Our maritime museum shops want a working table sewing machine in the manner of about 1870, for customers who like to sew without electricity.
It is a hand-cranked lockstitch machine for straight seams in ordinary household cloth.

1. Volume: 1,000 machines a year.
2. Cost: aim for a works cost of 1,200 dollars. Tooling for the whole machine should stay under 40,000 dollars.
3. Looks: the ironwork should tell a seafaring story from across a room. Black, with bright working parts.
4. Storage: it goes into a case measuring 320 x 180 x 270 mm inside, whatever position the needle is left in. It weighs no more than 5 kg, and people will lift it by whatever part comes to hand.
5. Cloth room: at least 130 mm to the right of the needle, and 5 mm under the raised foot. The foot must stay up by itself.
6. The foot presses on the cloth with 10 to 25 N.
7. Speed: at least 250 stitches a minute at an easy 80 turns of the handle.
8. Effort: no more than 15 N at the handle at any point of the turn.
9. Stitch length: adjustable from 1 to 4 mm without tools.
10. Lower thread: at least 8 m of 0.2 mm cotton at one filling, changed without tools and refilled on the machine.
11. Needles: household system 130/705 H (2.04 mm shank with a flat, 33.9 mm from butt to eye). A beginner must not be able to fit one the wrong way round.
12. Thread reels: 6 mm bore, up to 32 mm across and 40 mm tall.
13. Use: indoors, on a bare table. The owner oils it from a household can.

The designer's answer:

**What the hand gives and what the stitch takes**

At 80 turns of the handle, 250 stitches a minute need 3.1 stitches a turn. A ratio of 3 gives only 240, so I take 97 / 31 = 3.13, which gives 250. Three stitches a turn also mean three load peaks a turn, and effort becomes the hard target.

I size the drive for 25 N at the handle, above the 15 N allowed. At a radius of 68 mm that is 1.7 N·m at the wheel, and 0.54 N·m at a shaft if one shaft takes it all. The other load case is a person lifting 5 kg by the head.

**Two shafts from one wheel**

Needle and shuttle must keep exact time. A vertical shaft between them needs two pairs of bevel gears. An external gear with two pinions needs fewer parts, but with 97 and 31 teeth of module 1.5 the shafts would lie 192 mm apart. With the lower shaft where it is, the upper one would rise 93 mm, and the needle bar would no longer fit a 270 mm case.

So the teeth go inside the handwheel. Its 97 internal teeth drive one 31-tooth pinion above the stud and one below, each 49.5 mm from it. Both shafts turn the same way at the same speed. The lower one leans 10.9 degrees to the back, two steps of 360/66 degrees, so that both pinions mesh in the same position. The handwheel is 165.5 mm across, inside the 180 mm case.

The pinions are brass, hobbed, and overlap the ring by 4.9 mm. The tooth force is 25 x 68 / 72.75 = 23 N. With a form factor of 0.36, the stress is 23 / (4.9 x 1.5 x 0.36) = 9 N/mm².

**A long shuttle that crosses the arm**

A rotary hook with a round bobbin runs more smoothly, but its curved, ground hook is a costly piece at 1,000 a year and looks less of the period. I choose a boat-shaped shuttle. Moving it along the arm would mean turning the drive through a right angle. Moving it across lets a crank on the lower shaft push it directly, through a slotted driver.

The bobbin has 12.6 mm between flanges 7 mm across, on a 2.2 mm core. That is 437 mm³. At 0.04 mm² for each 0.2 mm thread it holds about 10.9 m. The shuttle around it is 35 mm long. A crank radius of 22 mm gives 44 mm of travel: 5.5 mm before the needle and 38.5 mm past it, so the heel clears the 0.9 mm needle by about 3 mm.

The carrier slides on two 4 mm rods. Its 45 degree floor leans the shuttle against the race wall, and its horns leave gaps for the thread loop. At the front of the stroke the shuttle lies under a sliding cover, and a fingernail lifts it out.

**A needle that waits**

A plain crank would move the needle all the time, but the loop must stand still while the shuttle enters. The 12 mm upper crank therefore runs a roller in a heart-shaped track on the needle bar. The track dips the needle 2.4 mm to throw the loop, then holds it through 55 degrees. The stroke is 24 + 2.4 = 26.4 mm. The cam is milled from case-hardening steel, and the roller is bearing steel.

The bar's socket is broached to the shank's shape, flat included, so the needle enters one way only. A ledge in the bar lifts the take-up lever's tail 2.4 mm at the top of the stroke to draw the stitch tight.

**Moving and holding the cloth**

An eccentric of 3.2 mm throw, in one piece with the shuttle crank, both lifts and pushes the feed dog. The dog rises 0.85 mm above the plate. A spring returns it until it meets a brass thumb screw, which sets the stitch length.

The presser spring has 0.8 mm wire, a 7.2 mm mean diameter and 14 coils, so its rate is 81,500 x 0.8⁴ / (8 x 7.2³ x 14) = 0.8 N/mm. Compressed from 45 to 28.5 mm it gives 13 N. The lifter is an eccentric that stops 10 degrees past centre, so the spring holds it up.

**Rope and anchor in iron**

The frame is a bent rope and the base an anchor with cables. The rope is 16.5 mm thick, and about 12.9 mm in the valleys between strands. Lifted by the head, it sees 50 x 156 / (0.098 x 12.9³) = 37 N/mm², which even the weakest standard grey iron, at 100 N/mm², carries.

The tooling limit decides the process. A die for a frame this size would take most of the 40,000 dollars; sand patterns cost far less. Base, frame, handwheel, cloth plate and race housing are therefore sand cast. The frame parts on its middle plane, and the strands slant alike on both sides so that it draws from the sand. Seats carry 1.5 mm of stock. The wheel's solid hub needs its own riser, on a face that is turned anyway. Between the wheel's spokes fingers could reach the gears, so a web 3 mm thick is cast in to close the gaps; the spokes stand out from it.

**The small pieces**

Most studs, pins, knobs and discs are turned from free-cutting steel, and the bobbin from brass. The two drive shafts and the bars are C45. The thin levers, foot and slide are cut from sheet. The handle is moulded in white melamine. Pinions, crank pins, rollers, guide rods and tension discs are each used twice. Needles, standard screws, plain and grooved pins, two washers, a nut, a clip, the shuttle's ball, the winder's rubber tyre and the rubber pads are bought.

The winder's tyre, 18 mm across, runs on the wheel's 158.5 mm rim bore and turns the bobbin almost nine times for each turn of the handle. The needle keeps moving meanwhile, so the cloth must come out first.

**Putting it together and timing it**

1. Screw the frame to the base, and glue the rubber pads in from below.
2. Fit the race housing with its rods and carrier, on a brass shim.
3. Fit the lower shaft, crank and feed. Set the dog's height at the feed lever's clamp.
4. Lay in the shuttle, then add the cloth plate and slide.
5. Fit the upper shaft, cam, presser, needle bar and face plate. If the shuttle point does not pass 0.1 mm from the needle, take the race off again and change the shim.
6. Add take-up, spool pin, tension, pinions, guard, winder and wheel. Take-up post and spool pin go in with retaining compound.
7. Turn the upper shaft in its pinion until the point meets the needle after 2.2 mm of rise, and tighten the screw. That shaft has no flat, for this reason. The screw then points almost straight up, with the guard about 5 mm above it, so reaching it with a key is to be tested. A standard 2 mm key has a short arm of about 16 mm, which can't go in there: the guard needs an opening, or the key a cut-down arm.

**Where it stands against the brief**

- Volume: met by the choice of processes; none needs a larger run.
- Cost and tooling: not costed. Both sums, against 1,200 and 40,000 dollars, are due before release. Sand patterns, bar work, repeated pieces and standard screws serve both.
- Looks: met, with rope, anchor, black iron and bright steel and brass.
- Case: met. It is 281 x 166 mm, and 245 mm high on its pads with the needle bar at its top, against 320 x 180 x 270 mm.
- Mass: to be weighed. The model has 4.8 kg, and with the gear cover still to come it makes about 4.8 + 0.1 = 4.9 kg. Sand castings can scatter by more than the 0.1 kg left, so the base must be hollowed from below to make room for that.
- Lifting: head and arm carry it, by the sum above. The handle, spool pin and take-up lever are slighter, so lifting by whatever part comes to hand is to be tested. The light press fits of spool pin and take-up post alone could let go and drop the machine, so both are set in retaining compound. On a seat 4 mm across and 5 mm deep, even 5 N/mm² holds 3.14 x 4 x 5 x 5 = 314 N, against a weight of 47 N.
- Cloth room: met, about 146 mm beside the needle against 130 mm. The foot rests 6.8 mm above the plate, or about 6 mm above a raised dog, against 5 mm, and stays up.
- Foot pressure: met, 13 N on the plate and 17 N on 5 mm of cloth, within 10 to 25 N.
- Speed: met, with nothing to spare: 80 x 97 / 31 = 250 stitches a minute.
- Effort: not shown, as the sum ends only 0.3 N below the 15 N allowed and starts from an estimate. I estimate 1.3 to 3.3 N on average, with a peak once a stitch, where the cam's steep flank and the dog's lift coincide. At a ratio of 4 and with the handle at 58 mm that peak would be 13 to 22 N, up to 7 N too much, and a gentler flank would spoil the needle's wait. The ring of 97 teeth, pinions of 31 and the handle at 68 mm bring it down to 22 x 97 / 31 / 4 x 58 / 68 = 14.7 N. As the 22 N is an estimate, the peak must be worked out from flank, dog and take-up together, and measured. The take-up's trip may add a peak of like size. The wheel's momentum should carry the peaks; this is to be tested. The wheel's axis lies 106 mm above the table, so the 20 mm thick handle passes 106 - 68 - 10 = 28 mm above it, and room for the fingers is to be tried.
- Stitch length: not shown. I estimate 1 to 4.2 mm, but the dog's set height shifts both ends, so both must be measured in cloth and the stops matched to them. With the feed stop screw's head on the iron the longest stitch would be 3.9 mm, so a 0.3 mm washer under it lets the dog return that much further, for 3.9 + 0.3 = 4.2 mm. The bought screw's length scatters by about 0.35 mm, so one longer than 12.2 mm gets a 0.5 mm washer instead, for at least 3.9 - 0.35 + 0.5 = 4.05 mm. One shorter than 11.9 mm gets none, for at least 3.9 + 0.1 = 4 mm, as the dog would otherwise return too far for the eccentric to meet the feed pin cleanly.
- Lower thread: met, about 10.9 m against 8 m, changed by hand and wound on the machine.
- Needles: met. Turned the wrong way, the shank needs 1.02 mm beside the axis where the socket has 0.5 mm, and the socket's bevelled corners let it shift by only about 0.15 mm. Reels: met, with a 5 mm pin and a seat cleared to 33 mm, and open room above the 36 mm high pin for reels of 40 mm.
- Oiling: met at all four shaft bearings, with oil holes. The wheel's bearing on its stud has none yet, and needs one through the hub.
- Bare table: to be tested. Painted iron at a friction of 0.2 would resist only 47 x 0.2 = 9 N, so a peak at the handle could slide the machine, and it could mark the table. It therefore stands on four rubber pads, 2 mm thick, under the ends of stock and flukes, 58 mm from the middle. At a friction of 0.6 they hold 47 x 0.6 = 28 N. The machine tips sooner than it slides, at 47 x 58 / (106 + 68) = 15.7 N with the handle at its top, so tipping is to be tested. If it tips, a longer stock and wider flukes must carry the pads further out.

Loop forming, take-up and thread tension are still to be tested. The web closes the wheel's outer side, but on the frame's side the gears still lie open and can pinch. That safety need is missed. A cover over ring and pinions has to be worked out there: only 1.1 mm lies between the winder's wheel and the pinions' teeth, the winder must still swing off the rim, and a key must still reach the pinion screws. The model below doesn't have this cover yet, and it holds up the release. The press fits of bar bush and guide rods are light enough for scatter to use up their grip. The bar bush and the winder bracket are unhardened where other pieces rub. The feed clamp screw's hole leaves only 0.78 mm of lever on each side. These fits need retaining compound too, the rubbing pieces a hardened surface, and the lever a smaller screw or more thickness. The feed shaft can be pressed in the wrong way round and the presser bar pinned at a wrong angle, so both need a look before fixing.

design.py (build123d, millimetres) builds the pieces and their assembly, and ends with product, the parts list, where each made piece names the folder of its shop programs. Its other words: bodies: what moves as one, the first standing still; joins: how the copies of a body hold; joints: a tree, each at 0 in the pose drawn; stops: copies that meet at the end of a range; loops: pins that close a linkage; couples: gears, screws, belts and cables; followers: pushed along until they touch; springs: their two ends; order: each copy with the way it comes from, and how far; show: about six seconds of the product at work; along: threaded on before the wire is fixed; pushed: stays until it is moved on; yearly: how many are made in a year; spec: the ratings, loads, sizes and flows of such a product; turn: leaves its place by turning; aside: pushed off its place meanwhile. Part 1 of 3:

FILE: design.py
"""Hand-crank lockstitch sewing machine: rope frame on an anchor base, transverse boat shuttle, drop feed."""
from functools import cache
from math import acos, asin, atan2, cos, degrees, hypot, pi, radians, sin, tan

from build123d import *


X, Y, Z = Vector(1, 0, 0), Vector(0, 1, 0), Vector(0, 0, 1)
PITCH = {1.6: 0.35, 2: 0.4, 2.5: 0.45, 3: 0.5, 4: 0.7, 5: 0.8, 6: 1, 8: 1.25}
PLAY, TIGHT, SNUG, FLOAT = 0.04, 0.03, 0.01, 0.1  # running fit, press fit in steel and in cast iron (for each 4 mm across), end float
DRAFT, STOCK = 1.5, 1.5  # of the castings
FLAT = 0.5  # depth of a set screw's flat
SUNK, SUNK_BY = {2.5: 5.5, 3: 6.3, 4: 8.4}, 0.1  # heads of DIN 963 screws, to the cone's sharp edge; how far they lie below the face

# Drive: internal teeth in the wheel turn both shafts 3.13 times
MODULE, RING_TEETH, PINION_TEETH, BACKLASH = 1.5, 97, 31, 0.15
CENTRES = MODULE * (RING_TEETH - PINION_TEETH) / 2
LEAN = 2 * 360 / (RING_TEETH - PINION_TEETH)  # the lower shaft lies behind the middle, where both pinions mesh alike
WHEEL_Z, BOSS_X, SHAFT, SHAFT_END, STUD = 106, 181, 7.9, 195.5, 12
UPPER_Z, LOWER_Y, LOWER_Z = WHEEL_Z + CENTRES, CENTRES * sin(radians(LEAN)), WHEEL_Z - CENTRES * cos(radians(LEAN))
WHEEL_X, PINION_HUB, PINION_LENGTH = BOSS_X + FLOAT, 8, SHAFT_END - BOSS_X - FLOAT
WHEEL, RIM_BORE, RING_BORE, HUB_LENGTH = 165.5, 158.5, 143.1, 29
RIM_EDGE, RING_FACE, RING_FLOOR, WEB, BOSS_FACE = 2.5, 9.5, 15.5, 19, 23  # along the wheel, from the hub's inner face
RIM = [(RIM_BORE, RIM_EDGE, -0.3), (WHEEL, RIM_EDGE, 1), (WHEEL, 4.8, 0.6), (WHEEL - 1.6, 5.8, 1.1), (WHEEL - 1.6, 11), (WHEEL - 3.6, 12.6, 1.1), (WHEEL, 14.6, 1.2), (WHEEL, 17.4), (WHEEL - 6, WEB + 0.2)]
SPOKES, HANDLE_RADIUS, HANDLE_TURN, HANDLE_BORE, HANDLE_NECK = 5, 68, -26 * 360 / RING_TEETH, 6, 24
GUARD_X, GUARD_WIDTH, GUARD_SCREW_X, GUARD_T, GUARD_TAB, GUARD_HOLE = 166.5, 22, 175, 1.21, 11, 4.5
GUARD_BENDS = [(92, 12.5, 1.5), (-62, 10, 1.5), (112, 41, 1.5), (-52, 10, 12)]  # angle, inside radius, flat after it

# Frame and base
FOOT_Z, FEET_X, BASE_PARTING, STOCK_X = 15, (48, 160), 6.5, 162
PADS, PAD, PAD_T, PAD_STEM = [(x, y) for x in (10, STOCK_X) for y in (-58, 58)], 12, 2, 5  # of rubber, under flukes and stock
HEAD_LEFT, HEAD_WALL, HEAD_RIGHT, HEAD_HALF = -8, 11, 16, 14
HEAD_BOTTOM, WINDOW_BOTTOM, WINDOW_TOP, HEAD_TOP = 125, 133, 186.5, 196
PILLAR_X, SEAT_Z, TENSION_X, TENSION_Z = 166, 168, 88, 197
SPOOL_X, SPOOL_Z, SPOOL_ROOM = 152.5, 169.5, 33  # for reels to 32 across
FACE_T, FACE_SCREWS = 2.28, [(-10, 129), (2.5, 190)]
ROPE_PATH = [(35, 150), (39, 167), (53, 180), (70, 186), (87, 188), (105, 185.5), (121, 179), (136, 168), (148, 151), (154.5, 130),
             (156, 105), (154, 82), (146.5, 61), (133, 44.5), (115, 34), (92, 28.5), (70, 29.5), (52, 39)]
RIDGE = [(x, z, 3.6, 5.2) for x, z in ((34, 161), (41.5, 175.5), (53, 185.3), (69, 191.5), (87, 193.5), (106, 191), (124, 183.5), (140, 171.5), (149, 160))]
ROPE_END = [(35, 152, 6.5, 6.5), (38, 143.5, 6.5, 7), (44.5, 140, 6, 7), (50.5, 143.5, 4.5, 5)]
CORDS = [((-4.5, 192), (11.5, 192), 6), ((13.4, 187), (13.4, 133), 4.4), ((-5, 128.3), (12, 128.3), 5)]  # round the head's open sides
EAR, EAR_Z = [(71, 0, 7, 3.6), (71, 11, 6.4, 3.3), (71, 18, 5, 2.8), (71, 22, 1.8, 1.6)], 190  # behind the arch, with a thread eye
COLLARS = [(19.3, 15.7, 6), (27.4, 11.9, 5.2)]  # cords on the neck: x, radius, thickness
CABLES = [[(14, -13), (28, -19), (44, -24), (70, -20), (95, -13), (114, -9.5), (132, -12), (151, -17)],
          [(15, -38), (26, -51), (38, -58), (52, -60), (66, -57), (76, -50), (80, -40), (75, -29), (62, -21)],
          [(54, -46), (62, -53), (72, -58), (85, -59.5), (100, -56), (110, -50), (118, -41), (121, -30), (115, -17)],
          [(112, -14), (101, -18), (95, -28), (97, -40), (106, -49), (118, -54), (130, -54), (141, -48), (146.5, -36), (143, -24), (133, -15)]]
LEAVES = [[(63, -19, 2.2, 5), (58.5, -29, 3.6, 6), (57, -39, 4, 5), (61, -48, 3, 3.5), (69, -55, 2, 2.5)],  # x, y, half width, half thickness
          [(56, -20, 2.2, 5), (51.5, -30, 3.6, 5.5), (47, -41, 4, 4.5), (41, -49.5, 3, 3.5), (32, -51, 2, 2.5)],
          [(53, -35, 4, 3), (52, -46, 4.5, 4), (53.5, -57, 2.5, 2.5)],
          [(118, -11, 2.2, 5), (111, -21, 3.8, 6), (109.5, -33, 6, 5), (111, -48, 2.2, 2.5)],
          [(72, -55, 2, 2.5), (80, -55, 2.2, 3), (85, -50, 2.4, 3.5), (83, -44.5, 2.4, 3.5), (78, -45, 2, 2.5)],
          [(113, -47, 2, 2.5), (124, -49.5, 2.2, 3), (133, -47, 2.4, 3), (136.5, -41, 2.4, 3.5), (132, -37.5, 2, 2.5)],
          [(-20, 0, 7, 4.4), (-18, -16, 6, 6), (-12, -33, 5, 7), (-2, -50, 3.8, 6.5), (10, -62, 2.8, 5), (23, -71.5, 1.8, 2.5)],  # the anchor's arm
          [(-13, -18, 2, 3), (-7.5, -31, 2.2, 6), (-2, -41, 2.2, 6.2), (5, -52, 2, 5.6), (13, -61.5, 1.8, 4.2), (20, -68, 1.2, 2)]]  # and the rib beside it
BUDS = [(32, -50, 3.6), (79.5, -47.5, 4.2), (131, -39.5, 4.2), (126, -18, 4.4), (183, -16, 4.2)]  # x, y, radius

# Needle; its axis is x = 0
PLATE_X, PLATE_Y, PLATE_Z, PLATE, PLATE_T, PLATE_RELIEF = 17, -9, 87, 126, 5, 2.5
NEEDLE_Y, BAR, BAR_LENGTH, BUSH, BUSH_HEIGHT = -3, 6, 120, 8, 11.5
NEEDLE_SHANK, NEEDLE_FLAT, NEEDLE_EYE, NEEDLE_SEAT, NEEDLE_GRIP, CLAMP_Z = 2.04, 0.5, 33.9, 11.2, 6, 2.8  # system 130/705 H
POINT_Z = PLATE_Z - 7  # the shuttle's point passes 2 above the eye
BAR_Z = POINT_Z - 2 + NEEDLE_EYE - NEEDLE_SEAT
THROW, CRANK_T, CRANK_SEAT, ROLLER, ROLLER_BORE, ROLLER_WIDTH, PIN_SEAT = 12, 4.2, 7, 6, 3.5, 2.6, 3
CRANK_X, CAM_X, CAM_T, CAM_SCREW = HEAD_WALL - FLOAT - CRANK_T, 3.3, 3.2, 12.5
POST_X, POST_FLAT, TAKE_UP_Z, TAKE_UP_T, TAKE_UP_GAP = 10.5, 3.3, 210.5, 1.52, 2.6
POST_Y = NEEDLE_Y + TAKE_UP_T / 2 + TAKE_UP_GAP + POST_FLAT
TAIL_X, TAIL_Z, TAIL_RADIUS, TRIP = -9, -2.7, 1.1, 2.4  # the take-up lever's round tail, which the needle bar lifts by TRIP
COIL_WIRE, COIL_RADIUS, COIL_PITCH, COIL_TURN, COIL_LEGS = 0.5, 2.3, 0.55, 2 * 360 + 165, (17, 8.6, 1.6)  # take-up spring
THREAD_PIN = (-3.5, -10.5)

# Presser
PRESSER_X, PRESSER_Y, PRESSER_END, PRESSER_LENGTH, COLLAR_Z, COLLAR_HEIGHT = -1.5, 8, PLATE_Z + 3.5, 119, 154.5, 7
FOOT_T, FOOT_SEAT, FOOT_HEIGHT, FOOT_SCREW, FOOT_WIDTH, FOOT_SHANK, TOE, SOLE, TOE_ANGLE = 1.52, 2, 14, 9.5, (-5.8, 4), 7, 4.5, 15.5, 25
LIFTER_Y, LIFTER_Z, LIFTER_T, LIFTER_EDGE, LIFTER_SWING, LIFT = 3.3, 146, 3.04, 4.5, 100, 7
LIFTER_FLOAT = 0.3  # end float, with room for the scatter of the lifter's sheet
LIFTER_STOP = LIFTER_Y - LIFTER_EDGE - 1, LIFTER_Z - (LIFTER_EDGE + 1) * tan(radians(LIFTER_SWING / 2))

# Race, shuttle and feed
RACE_X, RACE_LEFT, RACE_INSIDE, RACE_RIGHT, RACE_FRONT, RACE_BACK, RACE_BOTTOM, RACE_TOP = 0.55, -3.45, 38.5, 45.5, -56, 51, 47, PLATE_Z - PLATE_T
RACE_SCREWS, FLANGE_X = [(LOWER_Y - 20, 68), (LOWER_Y + 20, 68)], 53
SHIM_T = 0.46  # chosen at assembly, so that the shuttle's point passes 0.1 from the needle
RACE_SEAT = RACE_RIGHT + SHIM_T
ROD, RODS_X, ROD_Z, YOKE_Y, ROD_END = 4, (7, 15.5), 66.5, -74, -75.4
SHUTTLE_THROW, SHUTTLE_TURN, SHUTTLE_START = 22, -38, 5.5  # crank radius; its angle from the top as drawn; point to needle at the start
SHUTTLE_LENGTH, SHUTTLE_TOP, BELLY, NOSE, HEEL = 35, 3.4, 4.5, 12, 6
POCKET, POCKET_X, POCKET_Z, POCKET_ENDS, POCKET_ROUND = 7.5, 4, -2.2, (-27.8, -9.6), 2
SHUTTLE_WIDTH, NAIL_NOTCH, SLIT = POCKET_X + BELLY, (0.8, 1.2), 1.2  # the notch's depth and height
BOBBIN_LENGTH, HOLLOW, HOLLOW_DEPTH, ENTRY, PEG_RADIUS = 18, 1.3, 0.6, 0.9, 2.3  # each journal's point goes ENTRY into its hollow
CUP, CUP_DEPTH = 1.9, 0.4  # the hollow in the shuttle's nose, whose cone centres the journal's point
BOBBIN_Y, CENTRE_LENGTH, BALL = POCKET_ENDS[1] + ENTRY - BOBBIN_LENGTH / 2, 4, 2.5
CENTRE_Y = BOBBIN_Y - BOBBIN_LENGTH / 2 + ENTRY - CENTRE_LENGTH
LEAF_T, LEAF_WIDTH, LEAF_HOLE = 0.3, 3.2, 2.5  # both leaf springs
LEAF_X, LEAF_Y, LEAF_Z, LEAF_TILT, LEAF_END, FORK = 2.3, -34.3, 2.4, 4, -14.5, (0.8, 17.3)  # the shuttle's spring on its seat; its fork's width and root
SHUTTLE_LEAF, SLIDE_LEAF = (8, [(-2 * LEAF_TILT, 1.5, 8), (20, 1.5, 1.8)]), (5, [(10, 1.5, 6.3), (-25, 1.5, 1.2)])  # first flat and bends
CARRIER_RIGHT, CARRIER_TOP, CARRIER_BACK, ARM_T, ARM_SCREWS = 19, 77.3, 11, 3.42, [(y, 72.5) for y in (7.5, -10, -22)]
HORN_RIGHT, HORN_TOP, HORN_FOOT, CRADLE_SLOPE, CRADLE_ENDS = 12.8, 79, 74.5, 45, (-SHUTTLE_LENGTH - 0.3, -7)
SLOT_Y = LOWER_Y + SHUTTLE_THROW * sin(radians(SHUTTLE_TURN))
SLOT_TO_POINT = NEEDLE_Y - SHUTTLE_START + SHUTTLE_THROW - LOWER_Y
SHUTTLE_CRANK_X, SHUTTLE_CRANK_T, ECCENTRIC_T = CARRIER_RIGHT + ARM_T + 0.3, 4.4, 5.6
ECCENTRIC, FEED_THROW, FEED_TURN = 20, 3.2, 184
ECCENTRIC_AT = Rot(0, 0, SHUTTLE_TURN - FEED_TURN) * Pos(FEED_THROW, 0)
FEED_ARM, FEED_SHAFT, FEED_HUB, FEED_BAR_T, LEVER_X, LEVER_T = 47.8, 6, 6.5, 3.42, 27.6, 4.76
DOG, DOG_TEETH, DOG_PITCH, DOG_RISE, PIN_HEAD, CLAMP_Y, CLAMP_JAW = 32, 8, 1.5, 0.85, 2.5, 6.5, 10
FEED_Y, FEED_PIN, FEED_BAR_X = LOWER_Y - FEED_ARM, FEED_ARM + ECCENTRIC / 2, RACE_LEFT - FLOAT - FEED_BAR_T
FEED_TILT = asin(FEED_THROW * cos(radians(FEED_TURN)) / hypot(FEED_ARM, FEED_THROW)) - atan2(FEED_THROW, FEED_ARM)
FEED_SLIDE = FEED_THROW * (sin(radians(FEED_TURN)) + sin(FEED_TILT)) + FEED_ARM * (1 - cos(FEED_TILT))
SPRING_X, SPRING_PIN, SPRING_ANCHOR = 35.4, (40, 16), (-14, 51)
STITCH_X, STOP_X, STOP_LENGTH, STOP_WASHER, STITCH_SEAT, STITCH_SHANK = LEVER_X + LEVER_T / 2, 36.8, 12, 0.3, RACE_FRONT + 1, 14.5
LONGEST, SHORTEST = STITCH_SEAT - STOP_WASHER + STOP_LENGTH + FEED_SHAFT / 2 - FEED_Y, 1.4  # where the stop screw ends the feed's return, and where the stitch screw does when right in
PLATE_SCREWS, PLATE_PINS = [(42, PLATE_Y - 29), (42, PLATE_Y + 29)], [(17.5, -24), (37, -24)]
SLIDE_X, SLIDE_END, SLIDE_WIDTH, SLIDE_T, SLIDE_BEVEL = 6, -12, 14.5, 1.52, 60
SLIDE_REACH, LIP_DROP, LIP_ANGLE = PLATE / 2 - 2.5, 1.1, 30  # its front edge, which is bevelled
OPENING, OPENING_FRONT, SLIDE_LEAF_Y, SLIDE_LEAF_Z = 13.3, -54, -68.3, -SLIDE_T - 1.45
NAIL_NICK = Edge.make_three_point_arc((-4.5, -50.5), (0, -49), (4.5, -50.5))

# Tension and bobbin winder
POST_FLANGE, POST_SHOULDER, DISC_T, NUT_Z = 2.5, 19, 3.2, 23  # the shoulder stops the nut
TYRE, TYRE_CORD, TYRE_X = 14, 2, 186
WINDER_RADIUS = RIM_BORE / 2 - TYRE / 2 - TYRE_CORD + 0.2  # the tyre is squeezed 0.2 on the rim
WINDER_Y, WINDER_Z = -WINDER_RADIUS * sin(radians(45)), WHEEL_Z - WINDER_RADIUS * cos(radians(45))
WINDER_ARM, WINDER_T, LUG_X, LUG_ROOT, STEM = 17, 8, 159.5, -14, 6
PLUNGER_LUG, SPINDLE_LUG, PLUNGER_WALL, PULL, THUMB_SCREW, THUMB_T = (125, 138), (169, 180), 1.5, 4.5, (LUG_X - 3.6, 7.6), 1.52
SPINDLE_HEAD, PEG, PEG_HEIGHT = 4, 1, 1.4

# Coil springs: wire, outside diameter, active coils, free length, fitted length
FEED = Pos(0, FEED_Y + FEED_SLIDE, LOWER_Z) * Rot(degrees(FEED_TILT), 0, 0)
SPRING_FROM, SPRING_TO = Vector(SPRING_X, *SPRING_ANCHOR), (FEED * Pos(SPRING_X, *SPRING_PIN)).position
STITCH_Y = FEED_Y + LONGEST - FEED_HUB - STITCH_SHANK
SPRINGS = {"Presser spring": (0.8, 8, 14, 45, WINDOW_TOP - COLLAR_Z - COLLAR_HEIGHT / 2),
           "Tension spring": (0.6, 7.4, 10, 20, NUT_Z - POST_FLANGE - 2 * DISC_T),
           "Stitch spring": (0.5, 5.4, 3, 8.5, STITCH_SEAT - STITCH_Y),
           "Centre spring": (0.2, 2.1, 5, 4.8, 3),
           "Plunger spring": (0.35, 4.3, 5, 10.5, 8),
           "Feed spring": (0.5, 4.5, 18, 17, (SPRING_TO - SPRING_FROM).length - 2)}

HOLES, PROFILES, SLOTS = [], [], []  # the features as they are built, for the machines' programs


def outline(*corners):
    """A face through corners (u, v); a third number rounds the corner, or chamfers it if negative."""
    with BuildSketch() as sketch:
        Polygon(*[corner[:2] for corner in corners], align=None)
        for u, v, size in [corner for corner in corners if len(corner) == 3]:
            (fillet if size > 0 else chamfer)(sketch.vertices().sort_by_distance((u, v, 0))[0], abs(size))
    return sketch.face()


def track(path, width):
    """The face of a round-ended slot along a path."""
    with BuildSketch() as sketch:
        SlotArc(path, width)
    return sketch.face()


def turn(*corners, place=Location(), mode=Mode.ADD):
    """Revolves corners (diameter, z) about z."""
    PROFILES.append(outline(*[(d / 2, *rest) for d, *rest in corners]))
    add(place * Solid.revolve(Plane.XZ * PROFILES[-1], 360, Axis.Z), mode=mode)


def across(face, x0, x1, mode=Mode.ADD):
    """Extrudes a face drawn in y and z from x0 to x1."""
    extrude(Plane.YZ.offset(x0) * face, x1 - x0, dir=X, mode=mode)


def block(x0, x1, y0, y1, z0, z1, mode=Mode.SUBTRACT):
    add(Solid.make_box(x1 - x0, y1 - y0, z1 - z0, Plane((x0, y0, z0))), mode=mode)


def drafted(face, up, down, plane=Plane.XZ, draft=DRAFT):
    """Extrudes a face both ways from the parting plane, with draft."""
    for length, way in ((up, plane.z_dir), (down, -plane.z_dir)):
        side = plane * face
        if length:
            extrude(side if side.normal_at().dot(way) > 0 else -side, length, taper=draft)


def drill(at, way, d, depth, kind="drill", sink=0):
    """A hole from a point: drill, ream, tap (blind), thread (through) or spot (flat bottom), with a countersink of that diameter."""
    HOLES.append(dict(at=Vector(at), way=way, d=d, depth=depth, kind=kind, sink=sink))
    start = Plane(at, z_dir=way)
    add(Solid.make_cylinder(d / 2, depth, start), mode=Mode.SUBTRACT)
    if kind == "drill":
        add(Solid.make_cone(d / 2, 0, 0.3 * d, start.offset(depth)), mode=Mode.SUBTRACT)
    if kind == "tap":
        add(Solid.make_cylinder((d - PITCH[d]) / 2, depth + 2 * PITCH[d], start), mode=Mode.SUBTRACT)
    if sink:
        add(Solid.make_cone(sink / 2, 0, sink / 2, start), mode=Mode.SUBTRACT)


def slot(top, depth, width=1.2):
    """A screwdriver slot along y."""
    SLOTS.append((top, depth))
    block(-width / 2, width / 2, -15, 15, top - depth, top + 1)


def rope(path, d, slant):
    """A rope along a path in the XY plane. Its strands slant alike above and below, so that it draws from the sand"""
    count = round(path.length * cos(radians(slant)) / (0.45 * d))
    oval = Plane.YZ * Rot(0, 0, -90) * Wire(Edge.make_ellipse(d / 2, d / 2 / cos(radians(slant))))
    ring = lambda k, size: Plane(path @ (k / count), path % (k / count), Z).location * Rot(0, 0, slant) * oval.scale(size)
    strands = [Shell.make_loft([ring(k, 0.78), ring(k + 0.5, 1), ring(k + 1, 0.78)]).face() for k in range(count)]
    return Solid(Shell(strands + [Face(ring(k, 0.78)) for k in (0, count) if not path.is_closed]))


def curve(points):
    return Edge.make_spline([Vector(x, y) for x, y, *_ in points])


def tendril(stations):
    """A smooth bar of oval section through stations (x, y, half width, half thickness)."""
    path = curve(stations)
    ways = [path % path.param_at_point((x, y)) for x, y, *_ in stations]
    return Solid.make_loft([Wire(Edge.make_ellipse(wide, thick, Plane((x, y), Z.cross(way), way), -90, 270)) for (x, y, wide, thick), way in zip(stations, ways)])


def bent(t, first, bends):
    """The middle line of a strip t thick that starts along x: a flat, then bends (angle, inside radius, flat after it)."""
    with BuildLine() as middle:
        leg = Line((0, 0), (first, 0))
        for angle, radius, flat in bends:
            arc = JernArc(leg @ 1, leg % 1, radius + t / 2, angle)
            leg = Line(arc @ 1, arc @ 1 + (arc % 1) * flat)
    return middle.wire()

def leaf(first, bends):
    """A leaf spring that starts along y, with a hole for its M1.6 screw."""
    with BuildPart() as spring:
        across(Pos(0, LEAF_T / 2) * trace(bent(LEAF_T, first, bends), LEAF_T, mode=Mode.PRIVATE).face(), -LEAF_WIDTH / 2, LEAF_WIDTH / 2)
        drill((0, LEAF_HOLE, LEAF_T), -Z, 1.8, LEAF_T)
    return spring.part


def tooth(teeth, root, tip, extra, crown=0.01):
    """One involute tooth on the x axis, thicker by extra, with a crowned tip."""
    pitch = MODULE * teeth / 2
    base, involute = pitch * cos(radians(20)), lambda a: tan(a) - a
    half = lambda r: (pi * MODULE / 2 + extra) / (2 * pitch) + involute(radians(20)) - involute(acos(min(base / r, 1)))
    flank = [(r * cos(half(r)), r * sin(half(r))) for r in (max(root, base), pitch, tip)]
    with BuildSketch() as sketch:
        with BuildLine():
            Line((root - 1, flank[0][1]), flank[0])
            ThreePointArc(*flank)
            mirror(about=Plane.XZ)
            ThreePointArc(flank[2], (tip + crown, 0), (flank[2][0], -flank[2][1]))
            Line((root - 1, flank[0][1]), (root - 1, -flank[0][1]))
        make_face()
    return sketch.face()


def place(at, way=Z, toward=None):
    return Plane(at, x_dir=toward, z_dir=way).location


def on_shaft(x, y, z, angle=0):
    """A piece's z along the shafts, and its x turned from the top toward the back."""
    return place((x, y, z), X, (0, sin(radians(angle)), cos(radians(angle))))


WHEEL_BOSSES = [Rot(0, 0, angle) * Pos(HANDLE_RADIUS, 0, BOSS_FACE) for angle in (0, -360 / SPOKES)]  # for handle and oil plug
GUARD = place((GUARD_X + GUARD_WIDTH, GUARD_TAB, SEAT_Z + GUARD_T / 2), X, -Y)
GUARD_END = (GUARD * Pos(bent(GUARD_T, GUARD_TAB, GUARD_BENDS) @ 1)).position
GUARD_SCREWS = [(Vector(GUARD_SCREW_X, GUARD_TAB - GUARD_HOLE, SEAT_Z), -Z), (Vector(GUARD_SCREW_X, GUARD_END.Y + GUARD_T / 2, GUARD_END.Z + GUARD_HOLE), Y)]
COIL = place((POST_X, POST_Y - POST_FLAT - COIL_WIRE / 2 - FLOAT, TAKE_UP_Z), -Y, X)
COIL_END = Rot(0, 0, -COIL_TURN) * Pos(-COIL_RADIUS, 0, COIL_PITCH * COIL_TURN / 360)

COIL_HOOK = (COIL_END * Pos(0, COIL_LEGS[1] + COIL_WIRE, 0)).position


# ---------------------------------------------------------------- castings

def stock_section(y, half):
    """The anchor's stock: a fluted timber with its ridge up."""
    slope = [(half * u, BASE_PARTING + half * v) for u, v in ((1, 0), (0.96, 0.25), (0.76, 0.38), (0.64, 0.36), (0.56, 0.51), (0.38, 0.62), (0.26, 0.6), (0.18, 0.75))]
    side = [(half - 1, PAD_T), *slope]
    return Plane.XZ.offset(-y) * Pos(STOCK_X, 0) * outline(*side, (0, BASE_PARTING + 0.86 * half), *[(-u, v) for u, v in side[::-1]])


@cache
def base_casting():
    parting = Plane.XY.offset(BASE_PARTING)
    with BuildPart() as half:  # the rear half is the same
        drafted(outline((25, -75, 2), (-6, -62, 12), (-8, -48, 2), (-4, -36, 3), (14, -33, 5), (22, -46, 10)), 3, BASE_PARTING - PAD_T, parting, 20)  # fluke
        add([parting * Pos(x, y) * Solid.make_sphere(r) for x, y, r in BUDS])
        add([parting * tendril(stations) for stations in LEAVES] + [parting * rope(curve(cable), 7, 32) for cable in CABLES])
    with BuildPart() as base:
        loft([stock_section(y, width) for y, width in ((-65, 8.5), (0.5, 13.5), (65, 8.5))], ruled=True)
        for y, w in ((15, 13.6), (33, 12.4), (51, 11)):  # bands
            band = [(w - 1, PAD_T), (w, BASE_PARTING), (w - 0.4, BASE_PARTING + 0.3 * w)]
            extrude([Plane.XZ.offset(side) * Pos(STOCK_X, 0) * outline(*band, (0, BASE_PARTING + 0.9 * w), *[(-u, v) for u, v in band[::-1]]) for side in (-y, y)], 3, both=True)
        for x in FEET_X:  # pads for the frame
            drafted(Pos(x, 0) * outline((-11, -14, 3), (11, -14, 3), (11, 14, 3), (-11, 14, 3)), FOOT_Z + STOCK - BASE_PARTING, BASE_PARTING - PAD_T, parting, 4)
        add(parting * tendril([(-27, 0, 6, 4), (-10, 0, 12, 9), (40, 0, 11.5, 9), (100, 0, 9.5, 8), (STOCK_X, 0, 8, 7)]))  # shank
        add(parting * Pos(STOCK_X + 24, 0) * Solid.make_torus(14, 3.5))  # the anchor's ring
        add([half.part, half.part.mirror(Plane.XZ)])
        block(-40, 210, -80, 80, -10, PAD_T)
    return base.part


def make_base():
    with BuildPart() as base:
        block(-40, 210, -80, 80, -1, FOOT_Z + 5, Mode.ADD)
        for x in FEET_X:
            block(x - 12, x + 12, -21, 21, FOOT_Z, FOOT_Z + 5)
            drill((x, 0, PAD_T), Z, 6.6, FOOT_Z - PAD_T, sink=13.5)
        for x, y in PADS:
            drill((x, y, PAD_T), Z, PAD_STEM, 5, "spot")
        add(base_casting(), mode=Mode.INTERSECT)
    return base.part


@cache
def frame_casting():
    along_shaft, left, top = on_shaft(0, 0, UPPER_Z), HEAD_LEFT - STOCK, HEAD_TOP + STOCK
    with BuildPart() as frame:
        drafted(outline((left, HEAD_BOTTOM), (HEAD_RIGHT, HEAD_BOTTOM, 2), (HEAD_RIGHT, top, 2), (left, top), (left, WINDOW_TOP), (HEAD_WALL - STOCK, WINDOW_TOP, 2),
                        (HEAD_WALL - STOCK, WINDOW_BOTTOM, 2), (left, WINDOW_BOTTOM)), HEAD_HALF, HEAD_HALF)
        turn((0, 15), (35, 15.4, 3), (35, 23.2, 3.2), (25, 23.8), (27, 25.5, 2), (27, 30.4, 3), (19, 31), (15, 41), (0, 41.4), place=along_shaft)  # neck with two collars
        turn((0, 129), (14, 129.2, 1), (17, 150), (17, BOSS_X + STOCK - 0.3), (0, BOSS_X + STOCK), place=along_shaft)
        turn((0, 158), (20, 158), (20, BOSS_X + STOCK - 0.3), (0, BOSS_X + STOCK), place=on_shaft(0, 0, WHEEL_Z))
        drafted(outline((150, FOOT_Z - STOCK), (170, FOOT_Z - STOCK), (PILLAR_X, 34), (PILLAR_X + 4, 60), (PILLAR_X + 4, 162), (153, 162), (160, 105), (151, 62), (139, 44), (153, 30)), 6.5, 6.5)  # back of the pillar
        drafted(outline((151, FOOT_Z - STOCK), (169, FOOT_Z - STOCK), (165, 26), (154, 26)), 11, 11)  # foot
        drafted(outline((40, FOOT_Z - STOCK), (56, FOOT_Z - STOCK), (FLANGE_X + 1, 60), (RACE_RIGHT - STOCK, 60), (RACE_RIGHT - STOCK, 44), (40, 38)), 11, 11)
        drafted(outline((RACE_RIGHT - STOCK - 1, 56), (FLANGE_X + 1, 56), (FLANGE_X + 1, 76), (RACE_RIGHT - STOCK - 1, 76)), 17, LOWER_Y + 26)  # flange for the race
        for x0, x1 in ((RACE_RIGHT - STOCK, 62), (147, BOSS_X + STOCK)):
            turn((0, x0 + 0.3), (16.6, x0 + 0.7), (16.6, x1 - 0.7), (0, x1 - 0.3), place=on_shaft(0, LOWER_Y, LOWER_Z))
            drafted(outline((x0, LOWER_Z - 8.8), (x1, LOWER_Z - 8.8), (x1, LOWER_Z + 8.8), (x0, LOWER_Z + 8.8)), 4, LOWER_Y)
        drafted(Pos(GUARD_SCREWS[1][0].X, GUARD_SCREWS[1][0].Z) * outline((-5.5, -5, 3), (5.5, -5, 3), (5.5, 5, 3), (-5.5, 5, 3)), -GUARD_SCREWS[1][0].Y, 0)  # lug for the guard
        turn((0, -7), (27, -4.5, 1), (27, 1), (0, STOCK + 0.2), place=Pos(SPOOL_X, 0, SPOOL_Z))
        drafted(Pos(SPOOL_X, SPOOL_Z) * outline((-13, -4), (13, -4), (13, 1.3), (-13, 1.3)), 0, 14.5)
        drafted(outline((SPOOL_X - 8, 158), (BOSS_X, 158), (BOSS_X, SEAT_Z + STOCK), (SPOOL_X - 8, SEAT_Z + STOCK)), 3, GUARD_TAB)
        drafted(outline((LUG_X - STOCK - 0.5, WINDER_Z - 5.5), (PILLAR_X, WINDER_Z - 5.5), (PILLAR_X, WINDER_Z + 5.5), (LUG_X - STOCK - 0.5, WINDER_Z + 5.5)), -WINDER_Y - WINDER_ARM + 4.5, 0)  # lug for the winder
        turn((0, 188), (13, 188), (16, TENSION_Z - 2), (16, TENSION_Z + STOCK - 0.2), (0, TENSION_Z + STOCK), place=Pos(TENSION_X, 0))
        add(Pos(0, 0, EAR_Z) * tendril(EAR))
        add([Plane.XZ * tendril(stations) for stations in (RIDGE, ROPE_END)])
        add([Plane.XZ.offset(side * (HEAD_HALF - 0.5)) * rope(Edge.make_line(start, end), d, 35) for side in (-1, 1) for start, end, d in CORDS])
        add([along_shaft * Pos(0, 0, x) * rope(Edge.make_circle(radius, start_angle=side - 45, end_angle=side + 45), d, 10) for x, radius, d in COLLARS for side in (90, 270)])
        add(Plane.XZ * rope(curve(ROPE_PATH), 16.5, -48))
    return frame.part


def screw_notch():
    """Under head and face plate: room for the needle screw and its screwdriver"""
    return Pos(NEEDLE_Y, HEAD_BOTTOM) * outline((-2.9, -6), (2.9, -6), (2.9, 5.8, 2.5), (-2.9, 5.8, 2.5))


def make_frame():
    with BuildPart() as frame:
        block(HEAD_LEFT, BOSS_X, -40, 40, FOOT_Z, 205, Mode.ADD)  # what milling and drilling leave of the casting
        block(HEAD_LEFT, 20, -20, 20, HEAD_TOP, 205)
        block(35, RACE_SEAT, -20, 40, RACE_BOTTOM - 2, RACE_TOP)
        block(PILLAR_X, BOSS_X, -20, 20, SEAT_Z, 205)
        drill((SPOOL_X, 0, SPOOL_Z + 12), -Z, SPOOL_ROOM, 12, "spot")
        block(TENSION_X - 10, TENSION_X + 10, -10, 10, TENSION_Z, 205)
        across(screw_notch(), HEAD_LEFT, -2, Mode.SUBTRACT)
        drill((HEAD_LEFT, 0, UPPER_Z), X, 33, HEAD_WALL - HEAD_LEFT, "spot")
        block(LUG_X - 5, LUG_X, -40, LUG_ROOT, WINDER_Z - 8, WINDER_Z + 8)
        for y, z, x in ((0, UPPER_Z, HEAD_WALL), (LOWER_Y, LOWER_Z, RACE_SEAT)):  # each shaft's bearings are cut in line from the wheel's end: the near one pilots the long tools for the far one
            drill((BOSS_X, y, z), -X, SHAFT, 55, "ream")
            drill((x + 40, y, z), -X, SHAFT, 41, "ream")
        drill((BOSS_X, 0, WHEEL_Z), -X, 8, 14, "tap")
        drill((LUG_X, WINDER_Y + WINDER_ARM, WINDER_Z), X, 4, PILLAR_X - LUG_X, "thread")
        for x in FEET_X:
            drill((x, 0, FOOT_Z), Z, 6, 14, "tap")
        for y, z in RACE_SCREWS:
            drill((FLANGE_X + 1, y, z), -X, 4.5, FLANGE_X + 1 - RACE_SEAT, sink=11)
        for y, z in FACE_SCREWS:
            drill((HEAD_LEFT, y, z), X, 2.5, 4.6, "tap")
        for x, y in ((0, NEEDLE_Y), (PRESSER_X, PRESSER_Y)):
            drill((x, y, HEAD_TOP), -Z, BAR, HEAD_TOP - HEAD_BOTTOM, "ream")
        drill((0, NEEDLE_Y, HEAD_TOP), -Z, BUSH, HEAD_TOP - WINDOW_TOP + 1, "ream")
        drill((POST_X, POST_Y, HEAD_TOP), -Z, 4, 6, "ream")
        drill((*THREAD_PIN, HEAD_TOP), -Z, 2, 5.4, "tap")
        drill((POST_X - COIL_RADIUS, COIL.position.Y, HEAD_TOP), -Z, 0.6, 3)
        drill((TENSION_X, 0, TENSION_Z), -Z, 5, 8.5, "tap")
        drill((SPOOL_X, 0, SPOOL_Z), -Z, 4, 6, "ream")
        drill((EAR[0][0], 16, EAR_Z + 4), -Z, 3, 8)
        for at, way in GUARD_SCREWS:
            drill(at, way, 3, 5.6, "tap")
        slant = (Y + Z).normalized()
        for at, way in (((27.4, 0, UPPER_Z), Z), ((134, 0, UPPER_Z), slant), ((58, LOWER_Y, LOWER_Z), slant), ((175, LOWER_Y, LOWER_Z), slant)):  # oil holes
            drill(Vector(at) + way * 14, -way, 2, 12)
        add(frame_casting(), mode=Mode.INTERSECT)
    return frame.part


@cache
def wheel_casting():
    rough, edge, face = WHEEL + 2 * STOCK + 1, RIM_EDGE - STOCK, RING_FACE - STOCK
    with BuildPart() as wheel:
        turn((0, -STOCK), (20, -STOCK), (23, WEB), (21.5, HUB_LENGTH + STOCK), (0, HUB_LENGTH + STOCK))
        turn((rough, WEB), (rough - 1, edge), (RIM_BORE - 3, edge), (RIM_BORE - 3.4, face, 2), (RING_BORE - 3, face), (RING_BORE - 3.6, WEB))
        turn((0, WEB - 2), (RING_BORE, WEB - 2), (RING_BORE, WEB + 1), (0, WEB + 1))  # closes the gaps between the spokes
        with PolarLocations(0, SPOKES):
            add(Pos(0, 0, WEB) * tendril([(8, 0, 6, 3.6), (24, 6, 4.5, 3.2), (42, 6.5, 4, 3), (HANDLE_RADIUS, 0, 4.5, 3), (73, -2.2, 5, 2.8)]))
        for at in WHEEL_BOSSES:
            turn((0, -7), (12, -7), (13, WEB - BOSS_FACE), (12, 0), (0, 0), place=at)
        add(Pos(0, 0, WEB - 1) * rope(Edge.make_circle(WHEEL / 2 - 7.5), 8.4, 45))
    return wheel.part


def ring_space():
    """The room between two internal teeth; its root is round, from the end mill"""
    return tooth(RING_TEETH, RING_BORE / 2, MODULE * RING_TEETH / 2 + 1.65, BACKLASH, 0.42)


def make_handwheel():
    with BuildPart() as wheel:
        turn((0, 0), (120, 0), (120, RING_FLOOR), (RING_BORE, RING_FLOOR), (RING_BORE, RING_FACE), (RIM_BORE, RING_FACE), *RIM, (RIM[-1][0], HUB_LENGTH), (0, HUB_LENGTH))  # what turning leaves of the casting
        drill((0, 0, 0), Z, STUD, HUB_LENGTH, "ream")
        for at in WHEEL_BOSSES:
            drill(at.position + Z * 0.1, -Z, 5, 9, "thread")
        add(wheel_casting(), mode=Mode.INTERSECT)
        with BuildSketch(Plane.XY.offset(RING_FACE)):
            with PolarLocations(0, RING_TEETH):
                add(ring_space())
        extrude(amount=RING_FLOOR - RING_FACE, mode=Mode.SUBTRACT)
    return wheel.part


@cache
def race_casting():
    top, height = RACE_TOP + STOCK, RACE_TOP + STOCK - RACE_BOTTOM
    left, right, front, back = RACE_LEFT - STOCK - 1, RACE_RIGHT + STOCK + 1, RACE_FRONT + 5.5, RACE_BACK - 5.5
    with BuildPart() as race:
        drafted(outline((-10, RACE_FRONT, 2), (right, RACE_FRONT, 10), (right, RACE_BACK, 10), (left, RACE_BACK, 3), (left, front + 2, 2), (-10, front + 2, 1.5)), 0, height, Plane.XY.offset(top))
        with BuildPart(mode=Mode.SUBTRACT):
            drafted(outline((RACE_X + STOCK, front - 0.5, 3), (STOP_X - 2.5, front - 0.5, 3), (STOP_X - 2.5, FEED_Y - 5.5, 3), (RACE_INSIDE - STOCK, FEED_Y - 1, 3),  # the wall is thicker round the stop screw
                            (RACE_INSIDE - STOCK, back + 0.5, 3), (RACE_X + STOCK, back + 0.5, 3)), height, 0, Plane.XY.offset(RACE_BOTTOM))
        (x0, y), (x1, _) = PLATE_PINS  # a tongue and a lug for the plate's pins
        drafted(outline((x0 - 3.5, front - 2), (x0 + 3.5, front - 2), (x0 + 3.5, y + 3.5, 3), (x0 - 3.5, y + 3.5, 3)), 0, 4 + STOCK, Plane.XY.offset(top))
        drafted(outline((x1 - 3.5, y - 3.5, 3), (RACE_INSIDE + 1, y - 3.5), (RACE_INSIDE + 1, y + 3.5), (x1 - 3.5, y + 3.5, 3)), 0, 6.5 + STOCK, Plane.XY.offset(top))
    return race.part


def race_cuts():
    """Milled from above: the race wall, and the seat of the crank's hub."""
    return [outline((RACE_X, RACE_FRONT + 6, 4.8), (12, RACE_FRONT + 6, 4.8), (12, RACE_BACK - 6, 4.8), (RACE_X, RACE_BACK - 6, 4.8)),
            outline((26, -19, 4.8), (RACE_INSIDE, -19, 4.8), (RACE_INSIDE, 24, 4.8), (26, 24, 4.8))]


def race_slot():
    """The feed shaft slides and rocks in it."""
    return track(Edge.make_line((FEED_Y - 3, LOWER_Z), (FEED_Y + 4, LOWER_Z)), FEED_SHAFT + PLAY)


def make_race_housing():
    with BuildPart() as race:
        add(race_casting())
        block(-15, 55, -60, 55, RACE_TOP, 90)
        block(RACE_RIGHT, 55, -60, 55, 40, 90)
        block(-15, RACE_LEFT, RACE_FRONT + 5.5, 55, 40, 90)
        drill((-0.2, NEEDLE_Y, RACE_TOP), -Z, 2, 13)  # the needle's groove
        extrude([Pos(0, 0, RACE_BOTTOM) * face for face in race_cuts()], 40, dir=Z, mode=Mode.SUBTRACT)
        across(race_slot(), RACE_LEFT, RACE_RIGHT, Mode.SUBTRACT)
        for x, y in PLATE_SCREWS:
            drill((x, y, RACE_TOP), -Z, 4, 8.5, "tap")
        for x, y in PLATE_PINS:
            drill((x, y, RACE_TOP), -Z, 3, 4, "ream")
        drill((RACE_RIGHT, LOWER_Y, LOWER_Z), -X, 9, RACE_RIGHT - RACE_INSIDE)
        drill((RACE_RIGHT, *SPRING_ANCHOR), -X, 2, 9, "ream")
        for y, z in RACE_SCREWS:
            drill((RACE_RIGHT, y, z), -X, 4, 11, "thread")
        for x in RODS_X:
            drill((x, RACE_FRONT, ROD_Z), Y, ROD, 8, "ream")
            drill((x, RACE_BACK, ROD_Z), -Y, ROD, 8, "ream")
        for x, d, seat in ((STITCH_X, 4, 6.5), (STOP_X, 3, 6.5)):
            drill((x, RACE_FRONT, LOWER_Z), Y, seat, STITCH_SEAT - RACE_FRONT, "spot")
            drill((x, STITCH_SEAT, LOWER_Z), Y, d, STOP_LENGTH + 1 if x == STOP_X else 5, "thread")
    return race.part


def make_race_shim():
    """Drawn in y and z of the frame"""
    with BuildPart() as shim:
        with BuildSketch():
            add(Pos(LOWER_Y, 0) * outline((-25, 56, 1), (25, 56, 1), (25, 75, 1), (-25, 75, 1)))
            with Locations(RACE_SCREWS):
                Circle(2.25, mode=Mode.SUBTRACT)
            with Locations((LOWER_Y, LOWER_Z)):
                Circle(5, mode=Mode.SUBTRACT)
        extrude(amount=SHIM_T)
    return shim.part

def plate_openings():
    """Through the plate: under the slide, where the shuttle is lifted out at the front of its stroke, and for the feed dog."""
    half, end = OPENING / 2, SLIDE_END + OPENING / 2
    return [Pos(SLIDE_X, 0) * outline((-half, OPENING_FRONT, 1.7), (half, OPENING_FRONT, 1.7), (half, end, half - 0.1), (-half, end, half - 0.1)),
            outline((FEED_BAR_X - 0.25, -10.5, 1.7), (RACE_LEFT + 0.15, -10.5, 1.7), (RACE_LEFT + 0.15, 13, 1.7), (FEED_BAR_X - 0.25, 13, 1.7))]


def plate_relief():
    """Under the plate: room for shuttle and crank"""
    return outline((0.3, -20, 3.3), (29, -20, 3.3), (29, 40, 3.3), (0.3, 40, 3.3))


def leaf_pocket():
    """In the floor of the slide's groove, for its spring"""
    return Pos(SLIDE_X, 0) * outline((-2, SLIDE_LEAF_Y - 0.8, 1.7), (2, SLIDE_LEAF_Y - 0.8, 1.7), (2, OPENING_FRONT + 2), (-2, OPENING_FRONT + 2))

def make_cloth_plate():
    """Its origin is the needle's x, the frame's middle and the plate's top."""
    groove = SLIDE_WIDTH / 2 + 0.1
    foot = groove + SLIDE_T / tan(radians(SLIDE_BEVEL))
    with BuildPart() as plate:
        turn((0, 0), (PLATE - 11, 0, 2), (PLATE - 8.6, -1.4), (PLATE, -1.4, 1.8), (PLATE, -PLATE_T, 1.6), (0, -PLATE_T), place=Pos(PLATE_X, PLATE_Y))
        turn((0, 0), (2 * groove, 0), (2 * foot, -SLIDE_T), (0, -SLIDE_T), place=Pos(SLIDE_X, SLIDE_END), mode=Mode.SUBTRACT)  # dovetail groove
        extrude(Plane.XZ.offset(-SLIDE_END) * Pos(SLIDE_X, 0) * outline((-foot, -SLIDE_T), (foot, -SLIDE_T), (groove, 0), (-groove, 0)), 70, dir=-Y, mode=Mode.SUBTRACT)
        extrude(plate_openings(), PLATE_T, dir=-Z, mode=Mode.SUBTRACT)
        extrude(Pos(0, 0, -PLATE_T) * plate_relief(), PLATE_RELIEF, dir=Z, mode=Mode.SUBTRACT)
        extrude(leaf_pocket(), -SLIDE_LEAF_Z, dir=-Z, mode=Mode.SUBTRACT)
        drill((SLIDE_X, SLIDE_LEAF_Y + LEAF_HOLE, SLIDE_LEAF_Z), -Z, 1.6, 3, "thread")
        drill((0, NEEDLE_Y, 0), -Z, 2, PLATE_T)
        for x, y in PLATE_SCREWS:
            drill((x, y, 0), -Z, 4.5, PLATE_T, sink=SUNK[4] + 2 * SUNK_BY)
        for x, y in PLATE_PINS:
            drill((x, y, 0), -Z, 3.1, PLATE_T, "ream")
    return plate.part


# ---------------------------------------------------------------- drive

def shoulder_screw(head, height, shoulder, length, thread, reach):
    """A slotted, domed head on a shoulder that bears at z = 0."""
    core, relief, top = thread - 1.3 * PITCH[thread], 1.1 if thread < 5 else 1.5, length + height
    with BuildPart() as screw:
        turn((0, -reach), (thread, -reach, -0.6 * PITCH[thread]), (thread, -relief), (core, -relief), (core, 0), (shoulder, 0), (shoulder, length), (head, length), (head, top, 0.7 * height), (0, top))
        slot(top, height / 2)
    return screw.part


def make_wheel_stud():
    return shoulder_screw(22, 4.5, STUD - PLAY, HUB_LENGTH + 2 * FLOAT, 8, 12)


def make_handle_pin():
    return shoulder_screw(8.5, 3, HANDLE_BORE - 0.2, HANDLE_NECK + 0.3, 5, 7)


def make_handle():
    with BuildPart() as handle:
        with BuildSketch(Plane.XZ):
            with BuildLine():
                Spline((4.7, 0), (5.7, 7), (8.2, 15), (10, 21.5), (8.6, 27.5), (4.6, 30.5))
                Polyline((4.6, 30.5), (4.5, HANDLE_NECK), (HANDLE_BORE / 2, HANDLE_NECK), (HANDLE_BORE / 2 + 0.22, 0), (4.7, 0))
            make_face()
        revolve(axis=Axis.Z)
    return handle.part


def make_oil_plug():
    """The knob on the wheel, screwed into a boss on a spoke."""
    with BuildPart() as plug:
        turn((0, -6), (5, -6, -0.5), (5, -1.5), (4, -1.5), (4, 0), (7, 0), (7, 1.5), (15, 2.5), (15, 4.5, 1), (0, 5))
    return plug.part


def make_pinion():
    """Its set screw marks the timing: the wheel is meshed with both screws pointing up."""
    root = MODULE * (PINION_TEETH / 2 - 1.25)
    with BuildPart() as pinion:
        turn((0, 0), (15, 0, -0.3), (15, PINION_HUB), (0, PINION_HUB))
        with BuildSketch(Plane.XY.offset(PINION_HUB)):
            Circle(root)
            with PolarLocations(0, PINION_TEETH):
                add(tooth(PINION_TEETH, root, MODULE * (PINION_TEETH / 2 + 1), -BACKLASH / 3))
        extrude(amount=PINION_LENGTH - PINION_HUB)
        drill((0, 0, PINION_LENGTH), -Z, SHAFT, PINION_LENGTH, "ream")
        drill((7.5, 0, PINION_HUB / 2), -X, 4, 4.5, "thread")
    return pinion.part


def make_upper_shaft():
    """It has no flat: it is turned in its pinion to time the needle to the shuttle."""
    length = SHAFT_END - CRANK_X
    with BuildPart() as shaft:
        turn((0, 0), (CRANK_SEAT + TIGHT, 0, -0.3), (CRANK_SEAT + TIGHT, CRANK_T), (SHAFT - PLAY, CRANK_T), (SHAFT - PLAY, length, -0.4), (0, length))
    return shaft.part


HUB_SCREW = (RACE_INSIDE - SHUTTLE_CRANK_X + SHUTTLE_CRANK_T + ECCENTRIC_T) / 2
FLATS = HUB_SCREW, WHEEL_X + PINION_HUB / 2 - SHUTTLE_CRANK_X  # for the set screws of crank and pinion


def make_lower_shaft():
    length = SHAFT_END - SHUTTLE_CRANK_X
    with BuildPart() as shaft:
        turn((0, 0), (SHAFT - PLAY, 0, -0.4), (SHAFT - PLAY, length, -0.4), (0, length))
        for z in FLATS:
            block(SHAFT / 2 - FLAT, SHAFT, -SHAFT, SHAFT, z - 2.5, z + 2.5)
    return shaft.part


def make_gear_guard():
    with BuildPart() as guard:
        with BuildSketch():
            trace(bent(GUARD_T, GUARD_TAB, GUARD_BENDS), GUARD_T)
        extrude(amount=GUARD_WIDTH, dir=-Z)
        for at, way in GUARD_SCREWS:
            add(GUARD.inverse() * Solid.make_cylinder(1.7, GUARD_T, Plane(at, z_dir=-way)), mode=Mode.SUBTRACT)
    return guard.part


# ---------------------------------------------------------------- needle

def make_needle_crank():
    with BuildPart() as crank:
        turn((0, 0), (2 * THROW + 7, 0, -0.3), (2 * THROW + 7, CRANK_T, -0.3), (0, CRANK_T))
        drill((0, 0, CRANK_T), -Z, CRANK_SEAT, CRANK_T, "ream")
        drill((THROW, 0, 0), Z, PIN_SEAT, CRANK_T, "ream")
    return crank.part


def make_crank_pin():
    length = ROLLER_WIDTH + 2 * FLOAT
    with BuildPart() as pin:
        turn((0, -4), (PIN_SEAT + TIGHT, -4, -0.2), (PIN_SEAT + TIGHT, 0), (ROLLER_BORE - PLAY, 0), (ROLLER_BORE - PLAY, length), (5, length), (5, length + 0.7), (0, length + 0.7))
    return pin.part


def make_roller():
    with BuildPart() as roller:
        turn((0, 0), (ROLLER, 0), (ROLLER, ROLLER_WIDTH), (0, ROLLER_WIDTH))
        drill((0, 0, ROLLER_WIDTH), -Z, ROLLER_BORE, ROLLER_WIDTH, "ream")
    return roller.part


def heart_track():
    """The roller's path in the cam. The steep side dips the needle 2.4 to throw the loop; the arc of the crank's radius holds it while the shuttle passes."""
    with BuildLine() as path:
        dwell = CenterArc((0, THROW), THROW, 220, 55)
        JernArc(dwell @ 0, -(dwell % 0), 6, 36)
        notch = JernArc(dwell @ 1, dwell % 1, 3.5, 38)
        ramp = Line(notch @ 1, notch @ 1 + (notch % 1) * 5.4)
        JernArc(ramp @ 1, ramp % 1, 8, -39)
    return path.wire()


def make_heart_cam():
    with BuildPart() as cam:
        across(outline((0, -9, 8), (18.2, 4.5, 6), (18.2, 16, 6), (-18.2, 16, 6), (-18.2, 3, 6)), CAM_X, CAM_X + CAM_T)
        across(Pos(NEEDLE_Y, 0) * outline((-6, 9, 1), (4.8, 9, 1), (4.8, 16), (-6, 16)), -4.8, CAM_X)
        across(track(heart_track(), ROLLER + 0.2), CAM_X, CAM_X + CAM_T, Mode.SUBTRACT)  # the roller's track
        drill((0, NEEDLE_Y, 16), -Z, BAR, 7, "ream")
        drill((0, NEEDLE_Y - 6, CAM_SCREW), Y, 3, 4, "thread")
    return cam.part


LEDGE, BAR_NECK, BAR_SLOT_FLOOR = TAKE_UP_Z + TAIL_Z - TAIL_RADIUS + TRIP - 2 * THROW - BAR_Z, BAR_LENGTH - 7.5, -0.4


def bar_slots():
    """Drawn in y and z: the slot whose lower end trips the take-up lever, and the window whose upper end stops the needle"""
    return [outline((-1.5, z0, 0.8), (1.5, z0, 0.8), (1.5, z1, 0.8), (-1.5, z1, 0.8)) for z0, z1 in ((LEDGE, BAR_NECK + 1.5), (NEEDLE_GRIP, NEEDLE_SEAT))]


def needle_socket():
    """Takes the 2.04 shank of a 130/705 H needle in one way only, with its flat toward the shuttle"""
    return outline((NEEDLE_FLAT, -1.06), (NEEDLE_FLAT, 1.06), (-1.08, 1.06, -0.6), (-1.08, -1.06, -0.6))


def make_needle_bar():
    with BuildPart() as bar:
        turn((0, 0), (BAR - PLAY, 0, -0.4), (BAR - PLAY, BAR_NECK), (4.2, BAR_NECK), (4.2, BAR_NECK + 1.5), (5.4, BAR_NECK + 1.5), (5.4, BAR_LENGTH - 3, 5), (3.6, BAR_LENGTH, 1.4), (0, BAR_LENGTH))
        for face, floor in zip(bar_slots(), (BAR_SLOT_FLOOR, -BAR)):
            across(face, floor, BAR, Mode.SUBTRACT)
        extrude(needle_socket(), NEEDLE_GRIP + 1, dir=Z, mode=Mode.SUBTRACT)
        drill((-BAR / 2, 0, CLAMP_Z), X, 3, BAR, "thread")
        drill((BAR / 2, 0, BAR_LENGTH - 4), -X, 1.5, BAR)  # thread eye
    return bar.part


def make_bar_bush():
    with BuildPart() as bush:
        turn((0, -8), (BUSH + 2 * SNUG, -8, -0.3), (BUSH + 2 * SNUG, 0), (10.5, 0), (10.5, 1.5), (9, 2.5), (8.4, BUSH_HEIGHT), (0, BUSH_HEIGHT))
        drill((0, 0, -8), Z, BAR, BUSH_HEIGHT + 8, "ream")
    return bush.part


def make_needle_screw():
    with BuildPart() as screw:
        turn((0, 0), (3, 0, -0.4), (3, 2.3), (2.3, 2.3), (2.3, 3.4), (5, 3.4), (5, 6.7, -0.3), (0, 6.7))
        slot(6.7, 1)
    return screw.part


def make_take_up_post():
    ball = TAKE_UP_Z - HEAD_TOP
    with BuildPart() as post:
        turn((0, -5), (4 + SNUG, -5, -0.3), (4 + SNUG, 0), (5.4, 0), (5.4, ball - 3.6), (8.4, ball - 2.1, 3.6), (8.4, ball + 4.2, 4.1), (0, ball + 4.2))
        block(-5, 5, -5, -POST_FLAT, 5, 25)
        drill((0, -POST_FLAT, ball), Y, 2.5, 8, "thread")
    return post.part
